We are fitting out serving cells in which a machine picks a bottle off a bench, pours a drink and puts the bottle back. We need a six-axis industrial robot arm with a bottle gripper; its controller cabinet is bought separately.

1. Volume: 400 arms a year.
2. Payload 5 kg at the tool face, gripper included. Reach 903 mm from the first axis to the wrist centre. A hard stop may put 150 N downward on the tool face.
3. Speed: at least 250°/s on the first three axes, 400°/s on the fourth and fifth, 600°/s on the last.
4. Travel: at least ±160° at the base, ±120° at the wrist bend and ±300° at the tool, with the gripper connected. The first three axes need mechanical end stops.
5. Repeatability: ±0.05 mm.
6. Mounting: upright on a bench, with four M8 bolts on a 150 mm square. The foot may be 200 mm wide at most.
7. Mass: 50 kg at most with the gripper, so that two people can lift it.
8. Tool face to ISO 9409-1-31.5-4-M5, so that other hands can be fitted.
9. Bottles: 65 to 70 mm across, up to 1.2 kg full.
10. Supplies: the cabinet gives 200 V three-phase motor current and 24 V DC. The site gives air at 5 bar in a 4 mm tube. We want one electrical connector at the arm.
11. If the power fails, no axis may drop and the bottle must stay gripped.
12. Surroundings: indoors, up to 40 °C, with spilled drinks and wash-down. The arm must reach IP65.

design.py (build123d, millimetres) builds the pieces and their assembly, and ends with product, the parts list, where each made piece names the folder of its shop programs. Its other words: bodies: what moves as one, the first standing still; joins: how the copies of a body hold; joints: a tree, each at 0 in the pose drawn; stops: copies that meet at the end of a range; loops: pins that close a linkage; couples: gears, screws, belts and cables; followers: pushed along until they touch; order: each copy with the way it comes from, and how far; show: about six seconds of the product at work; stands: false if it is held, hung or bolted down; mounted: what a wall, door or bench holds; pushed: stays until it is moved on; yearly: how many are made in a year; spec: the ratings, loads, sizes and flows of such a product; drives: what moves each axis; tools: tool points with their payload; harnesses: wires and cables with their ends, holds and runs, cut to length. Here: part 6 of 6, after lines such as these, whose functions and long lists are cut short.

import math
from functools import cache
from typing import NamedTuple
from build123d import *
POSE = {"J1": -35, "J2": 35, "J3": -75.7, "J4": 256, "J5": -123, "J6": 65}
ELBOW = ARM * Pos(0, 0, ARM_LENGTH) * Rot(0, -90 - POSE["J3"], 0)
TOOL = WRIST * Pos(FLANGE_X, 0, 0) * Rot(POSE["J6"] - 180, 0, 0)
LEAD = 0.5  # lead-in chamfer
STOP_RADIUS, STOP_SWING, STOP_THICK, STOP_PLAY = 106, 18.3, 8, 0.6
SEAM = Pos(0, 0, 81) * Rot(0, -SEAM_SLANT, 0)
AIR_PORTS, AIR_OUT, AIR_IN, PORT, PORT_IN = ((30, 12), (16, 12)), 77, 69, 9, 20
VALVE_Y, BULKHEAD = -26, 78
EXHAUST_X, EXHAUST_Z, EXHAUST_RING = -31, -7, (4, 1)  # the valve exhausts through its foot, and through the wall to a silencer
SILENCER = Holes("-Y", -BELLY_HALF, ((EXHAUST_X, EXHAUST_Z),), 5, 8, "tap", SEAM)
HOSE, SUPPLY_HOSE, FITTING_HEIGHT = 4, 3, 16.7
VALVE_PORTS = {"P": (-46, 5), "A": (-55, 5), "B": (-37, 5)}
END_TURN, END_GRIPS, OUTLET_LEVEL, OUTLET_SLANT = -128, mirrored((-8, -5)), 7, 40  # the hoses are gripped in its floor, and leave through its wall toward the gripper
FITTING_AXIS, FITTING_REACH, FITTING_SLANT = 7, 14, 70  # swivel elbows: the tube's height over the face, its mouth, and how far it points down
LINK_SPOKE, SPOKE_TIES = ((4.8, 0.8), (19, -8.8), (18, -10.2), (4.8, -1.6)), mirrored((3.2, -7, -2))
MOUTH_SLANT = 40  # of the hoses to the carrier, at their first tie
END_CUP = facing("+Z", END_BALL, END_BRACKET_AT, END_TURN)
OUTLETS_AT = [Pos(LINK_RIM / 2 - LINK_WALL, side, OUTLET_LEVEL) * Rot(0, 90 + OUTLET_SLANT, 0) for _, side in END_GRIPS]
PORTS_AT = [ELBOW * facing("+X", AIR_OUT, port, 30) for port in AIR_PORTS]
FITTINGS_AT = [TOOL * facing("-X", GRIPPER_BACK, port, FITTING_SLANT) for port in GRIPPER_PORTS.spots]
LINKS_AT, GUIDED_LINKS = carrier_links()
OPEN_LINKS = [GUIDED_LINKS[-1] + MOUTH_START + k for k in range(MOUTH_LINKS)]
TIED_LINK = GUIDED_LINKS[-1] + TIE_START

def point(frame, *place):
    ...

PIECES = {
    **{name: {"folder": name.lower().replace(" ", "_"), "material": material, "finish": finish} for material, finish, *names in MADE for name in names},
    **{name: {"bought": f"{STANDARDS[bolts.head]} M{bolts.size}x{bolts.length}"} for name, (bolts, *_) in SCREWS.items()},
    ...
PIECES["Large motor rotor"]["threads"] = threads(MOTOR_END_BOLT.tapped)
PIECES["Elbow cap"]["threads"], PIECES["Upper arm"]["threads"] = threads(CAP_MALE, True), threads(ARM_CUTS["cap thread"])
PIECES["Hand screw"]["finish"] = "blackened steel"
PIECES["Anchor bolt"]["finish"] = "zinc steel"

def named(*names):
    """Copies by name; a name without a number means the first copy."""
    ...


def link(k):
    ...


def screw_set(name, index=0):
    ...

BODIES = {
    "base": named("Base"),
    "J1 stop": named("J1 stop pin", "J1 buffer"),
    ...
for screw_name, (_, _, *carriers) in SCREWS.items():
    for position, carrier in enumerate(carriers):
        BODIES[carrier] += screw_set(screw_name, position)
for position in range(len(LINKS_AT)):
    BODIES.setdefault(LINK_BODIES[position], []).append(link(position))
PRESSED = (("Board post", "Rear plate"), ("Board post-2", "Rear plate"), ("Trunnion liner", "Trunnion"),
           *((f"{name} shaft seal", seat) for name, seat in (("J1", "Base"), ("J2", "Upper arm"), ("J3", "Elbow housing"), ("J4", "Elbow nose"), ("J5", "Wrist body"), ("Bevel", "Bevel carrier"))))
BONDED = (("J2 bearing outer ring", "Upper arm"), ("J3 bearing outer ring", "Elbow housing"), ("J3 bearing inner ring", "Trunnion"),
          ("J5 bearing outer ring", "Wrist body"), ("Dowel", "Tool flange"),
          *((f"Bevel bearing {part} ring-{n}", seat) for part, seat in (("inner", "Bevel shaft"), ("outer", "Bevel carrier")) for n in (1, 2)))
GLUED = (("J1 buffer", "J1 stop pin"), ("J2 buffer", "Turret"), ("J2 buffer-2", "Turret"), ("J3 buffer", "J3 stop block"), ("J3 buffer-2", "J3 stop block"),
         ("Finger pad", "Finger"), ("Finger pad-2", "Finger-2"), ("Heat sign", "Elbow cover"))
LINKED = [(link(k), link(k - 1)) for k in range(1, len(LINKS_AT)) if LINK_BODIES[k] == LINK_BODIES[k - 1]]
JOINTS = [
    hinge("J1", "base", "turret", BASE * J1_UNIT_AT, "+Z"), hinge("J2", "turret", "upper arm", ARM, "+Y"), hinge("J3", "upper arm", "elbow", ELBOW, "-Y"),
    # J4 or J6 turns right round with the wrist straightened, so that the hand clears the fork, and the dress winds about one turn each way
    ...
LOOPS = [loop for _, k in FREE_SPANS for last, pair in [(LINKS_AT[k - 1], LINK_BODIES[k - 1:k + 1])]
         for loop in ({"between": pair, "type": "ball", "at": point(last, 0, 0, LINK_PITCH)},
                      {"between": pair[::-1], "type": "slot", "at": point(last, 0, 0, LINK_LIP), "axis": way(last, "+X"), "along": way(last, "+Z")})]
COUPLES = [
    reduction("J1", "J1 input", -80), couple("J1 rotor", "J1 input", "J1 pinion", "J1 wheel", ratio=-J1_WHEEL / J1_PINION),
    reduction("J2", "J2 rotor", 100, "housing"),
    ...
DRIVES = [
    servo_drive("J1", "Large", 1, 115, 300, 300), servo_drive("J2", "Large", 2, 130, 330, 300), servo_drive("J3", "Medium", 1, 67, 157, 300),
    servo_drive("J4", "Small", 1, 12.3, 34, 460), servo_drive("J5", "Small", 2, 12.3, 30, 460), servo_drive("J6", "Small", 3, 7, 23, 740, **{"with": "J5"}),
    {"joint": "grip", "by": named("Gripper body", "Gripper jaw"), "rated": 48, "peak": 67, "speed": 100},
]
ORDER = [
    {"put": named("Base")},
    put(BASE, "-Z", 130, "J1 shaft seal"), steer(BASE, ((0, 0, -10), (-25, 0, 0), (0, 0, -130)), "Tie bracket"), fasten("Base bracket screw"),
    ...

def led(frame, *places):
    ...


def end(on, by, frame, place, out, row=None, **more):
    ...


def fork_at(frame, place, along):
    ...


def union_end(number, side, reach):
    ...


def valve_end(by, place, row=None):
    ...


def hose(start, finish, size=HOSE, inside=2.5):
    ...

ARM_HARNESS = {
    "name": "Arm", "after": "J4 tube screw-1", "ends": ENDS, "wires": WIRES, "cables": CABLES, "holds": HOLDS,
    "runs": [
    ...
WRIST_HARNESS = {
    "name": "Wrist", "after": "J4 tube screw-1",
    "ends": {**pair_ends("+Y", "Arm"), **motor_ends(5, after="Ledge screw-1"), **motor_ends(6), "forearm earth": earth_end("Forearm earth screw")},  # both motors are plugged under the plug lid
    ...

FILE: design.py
def gripper_tube(name, number, lengths, up, down):
    """From the elbow into the carrier and to a tie on a spoke, loose along the last span, which takes the twist, and from the grip of the end bracket to the gripper."""
    (out, side), mouth = END_GRIPS[number - 1], OPEN_LINKS[-1]
    return {"name": name, "after": link(mouth), "cables": [hose("elbow", "gripper")],
            "ends": {"elbow": union_end(number, "+Z", FITTING_HEIGHT), "gripper": end(f"Air fitting-{number}", "fitting", FITTINGS_AT[number - 1], (FITTING_REACH, 0, FITTING_AXIS), "+X")},
            "holds": {"mouth": {"tie": link(mouth), **fork_at(LINKS_AT[mouth] * Pos(SPOKE_TIES[number - 1]) * Rot(0, -MOUTH_SLANT, 0), (0, 0, 0), "+Z")},
                      "in": {"tie": link(TIED_LINK), **fork_at(LINKS_AT[TIED_LINK], SPOKE_TIES[number - 1], "+Z")},
                      "out": {"by": "Carrier end bracket-1", **fork_at(TOOL * END_CUP, (out, side, -LEAD), "+Z")},
                      "wall": {"by": "Carrier end bracket-1", **fork_at(TOOL * END_CUP * OUTLETS_AT[number - 1], (0, 0, 0), "+Z")}},
            "runs": [["elbow", lengths[0], *led(ELBOW, *up), "mouth", lengths[1], "in", lengths[2], *(point(place, out, side, 0) for place in LINKS_AT[TIED_LINK + 2:-1:2]),
                      "out", lengths[3], "wall", lengths[4], *led(TOOL, *down), "gripper"]]}


GRIPPER_TUBES = [gripper_tube("Gripper tube A", 1, (260, 46, 603, 41, 80), ((125, 36, 20), (155, 46, 39), (175, 54, 52), (182, 60, 81), (182, 54, 112), (185, 30, 145)),
                              ((30, 58, -74), (30, 42, -88), (35, 30, -78))),
                 gripper_tube("Gripper tube B", 2, (266, 49, 604, 41, 70), ((125, 22, 16), (156, 38, 28), (181, 48, 39), (192, 57, 63), (194, 57, 97), (198, 32, 132)),
                              ((36, 55, -72), (28, 50, -86), (33, 42, -80)))]
VALVE_TUBES = [{"name": f"Valve tube {port}", "after": "Valve screw-1", "cables": [hose("valve", "wall")], "runs": [["valve", length, *led(ELBOW, *passes), "wall"]],
                "ends": {"valve": valve_end("fitting", VALVE_PORTS[port]), "wall": union_end(number, "-Z", PORT_IN)}}
               for number, port, length, passes in ((1, "A", 186, ((-53, 18, 62), (-50, 32, 38), (-25, 32, 20), (15, 30, 16))),
                                                    (2, "B", 172, ((-38, 4, 70), (-41, 22, 56), (-39, 25, 32), (-20, 22, 19), (15, 18, 15))))]


AT_BOTTLE, AT_GLASS, ON_BOTTLE = (-65, 58, -89, 237, -109, 27), (0, 17, -95, 268, -94, 68), 7


def posed(seconds, grip, *angles):
    return {"move": {"grip": grip, **{joint: round(angle - POSE[joint], 1) for joint, angle in zip(POSE, angles)}}, "seconds": seconds}


product = {
    "name": "Six-axis industrial robot arm, 5 kg, 903 mm",
    "yearly": 400,
    "pieces": PIECES,
    "bodies": BODIES,
    "joins": [[*named(*pair), how] for how, pairs in (("press", PRESSED), ("glue", BONDED + GLUED), ("linked", LINKED)) for pair in pairs],
    "joints": JOINTS,
    "stops": [{"joint": "J1 stop", "at": at, "between": named("J1 stop pin", "J1 stop plate")} for at in (0, 2 * STOP_SWING)],
    "followers": [{"joint": "J1 stop", "between": named("J1 buffer", "Turret"), "pushed": True}],
    "loops": LOOPS,
    "couples": COUPLES,
    "drives": DRIVES,
    "tools": [{"on": "Tool flange-1", "at": point(TOOL), "payload_kg": 5}],
    "order": ORDER,
    "harnesses": [ARM_HARNESS, WRIST_HARNESS, *VALVE_TUBES, *GRIPPER_TUBES],
    "show": [posed(1, 0, *AT_BOTTLE), posed(0.4, ON_BOTTLE, *AT_BOTTLE), posed(0.8, ON_BOTTLE, -69, 14, -87, 263, -120, 77), posed(1.3, ON_BOTTLE, *AT_GLASS),
             posed(1, ON_BOTTLE, 0, 26, -91, 268, -94, 156), posed(0.7, ON_BOTTLE, *AT_GLASS), posed(1.2, ON_BOTTLE, *POSE.values())],
    "stands": False,
    "mounted": ["Base-1", *screw_set("Anchor bolt")],
    "spec": {"grams": 38800, "volts": 200, "ip": 65, "mates": [["Tool flange-1", "PCD 31.5"]],
             "flows": [{"of": "air", "bar": 5, "in": point(port, 0, 0, 4 - PORT_IN), "out": point(port, 0, 0, 4), "bore": 2} for port in PORTS_AT]
             + [{"of": "air", "bar": 1, "in": point(ELBOW * SEAM, EXHAUST_X, VALVE_Y, 3), "out": point(ELBOW * SEAM, EXHAUST_X, SILENCER.level + 5, EXHAUST_Z), "bore": 2}],
             "loads": [{"on": "Tool flange-1", "newtons": 150, "way": [0, 0, -1], "at": point(TOOL)}]},  # the payload at 3 g
}
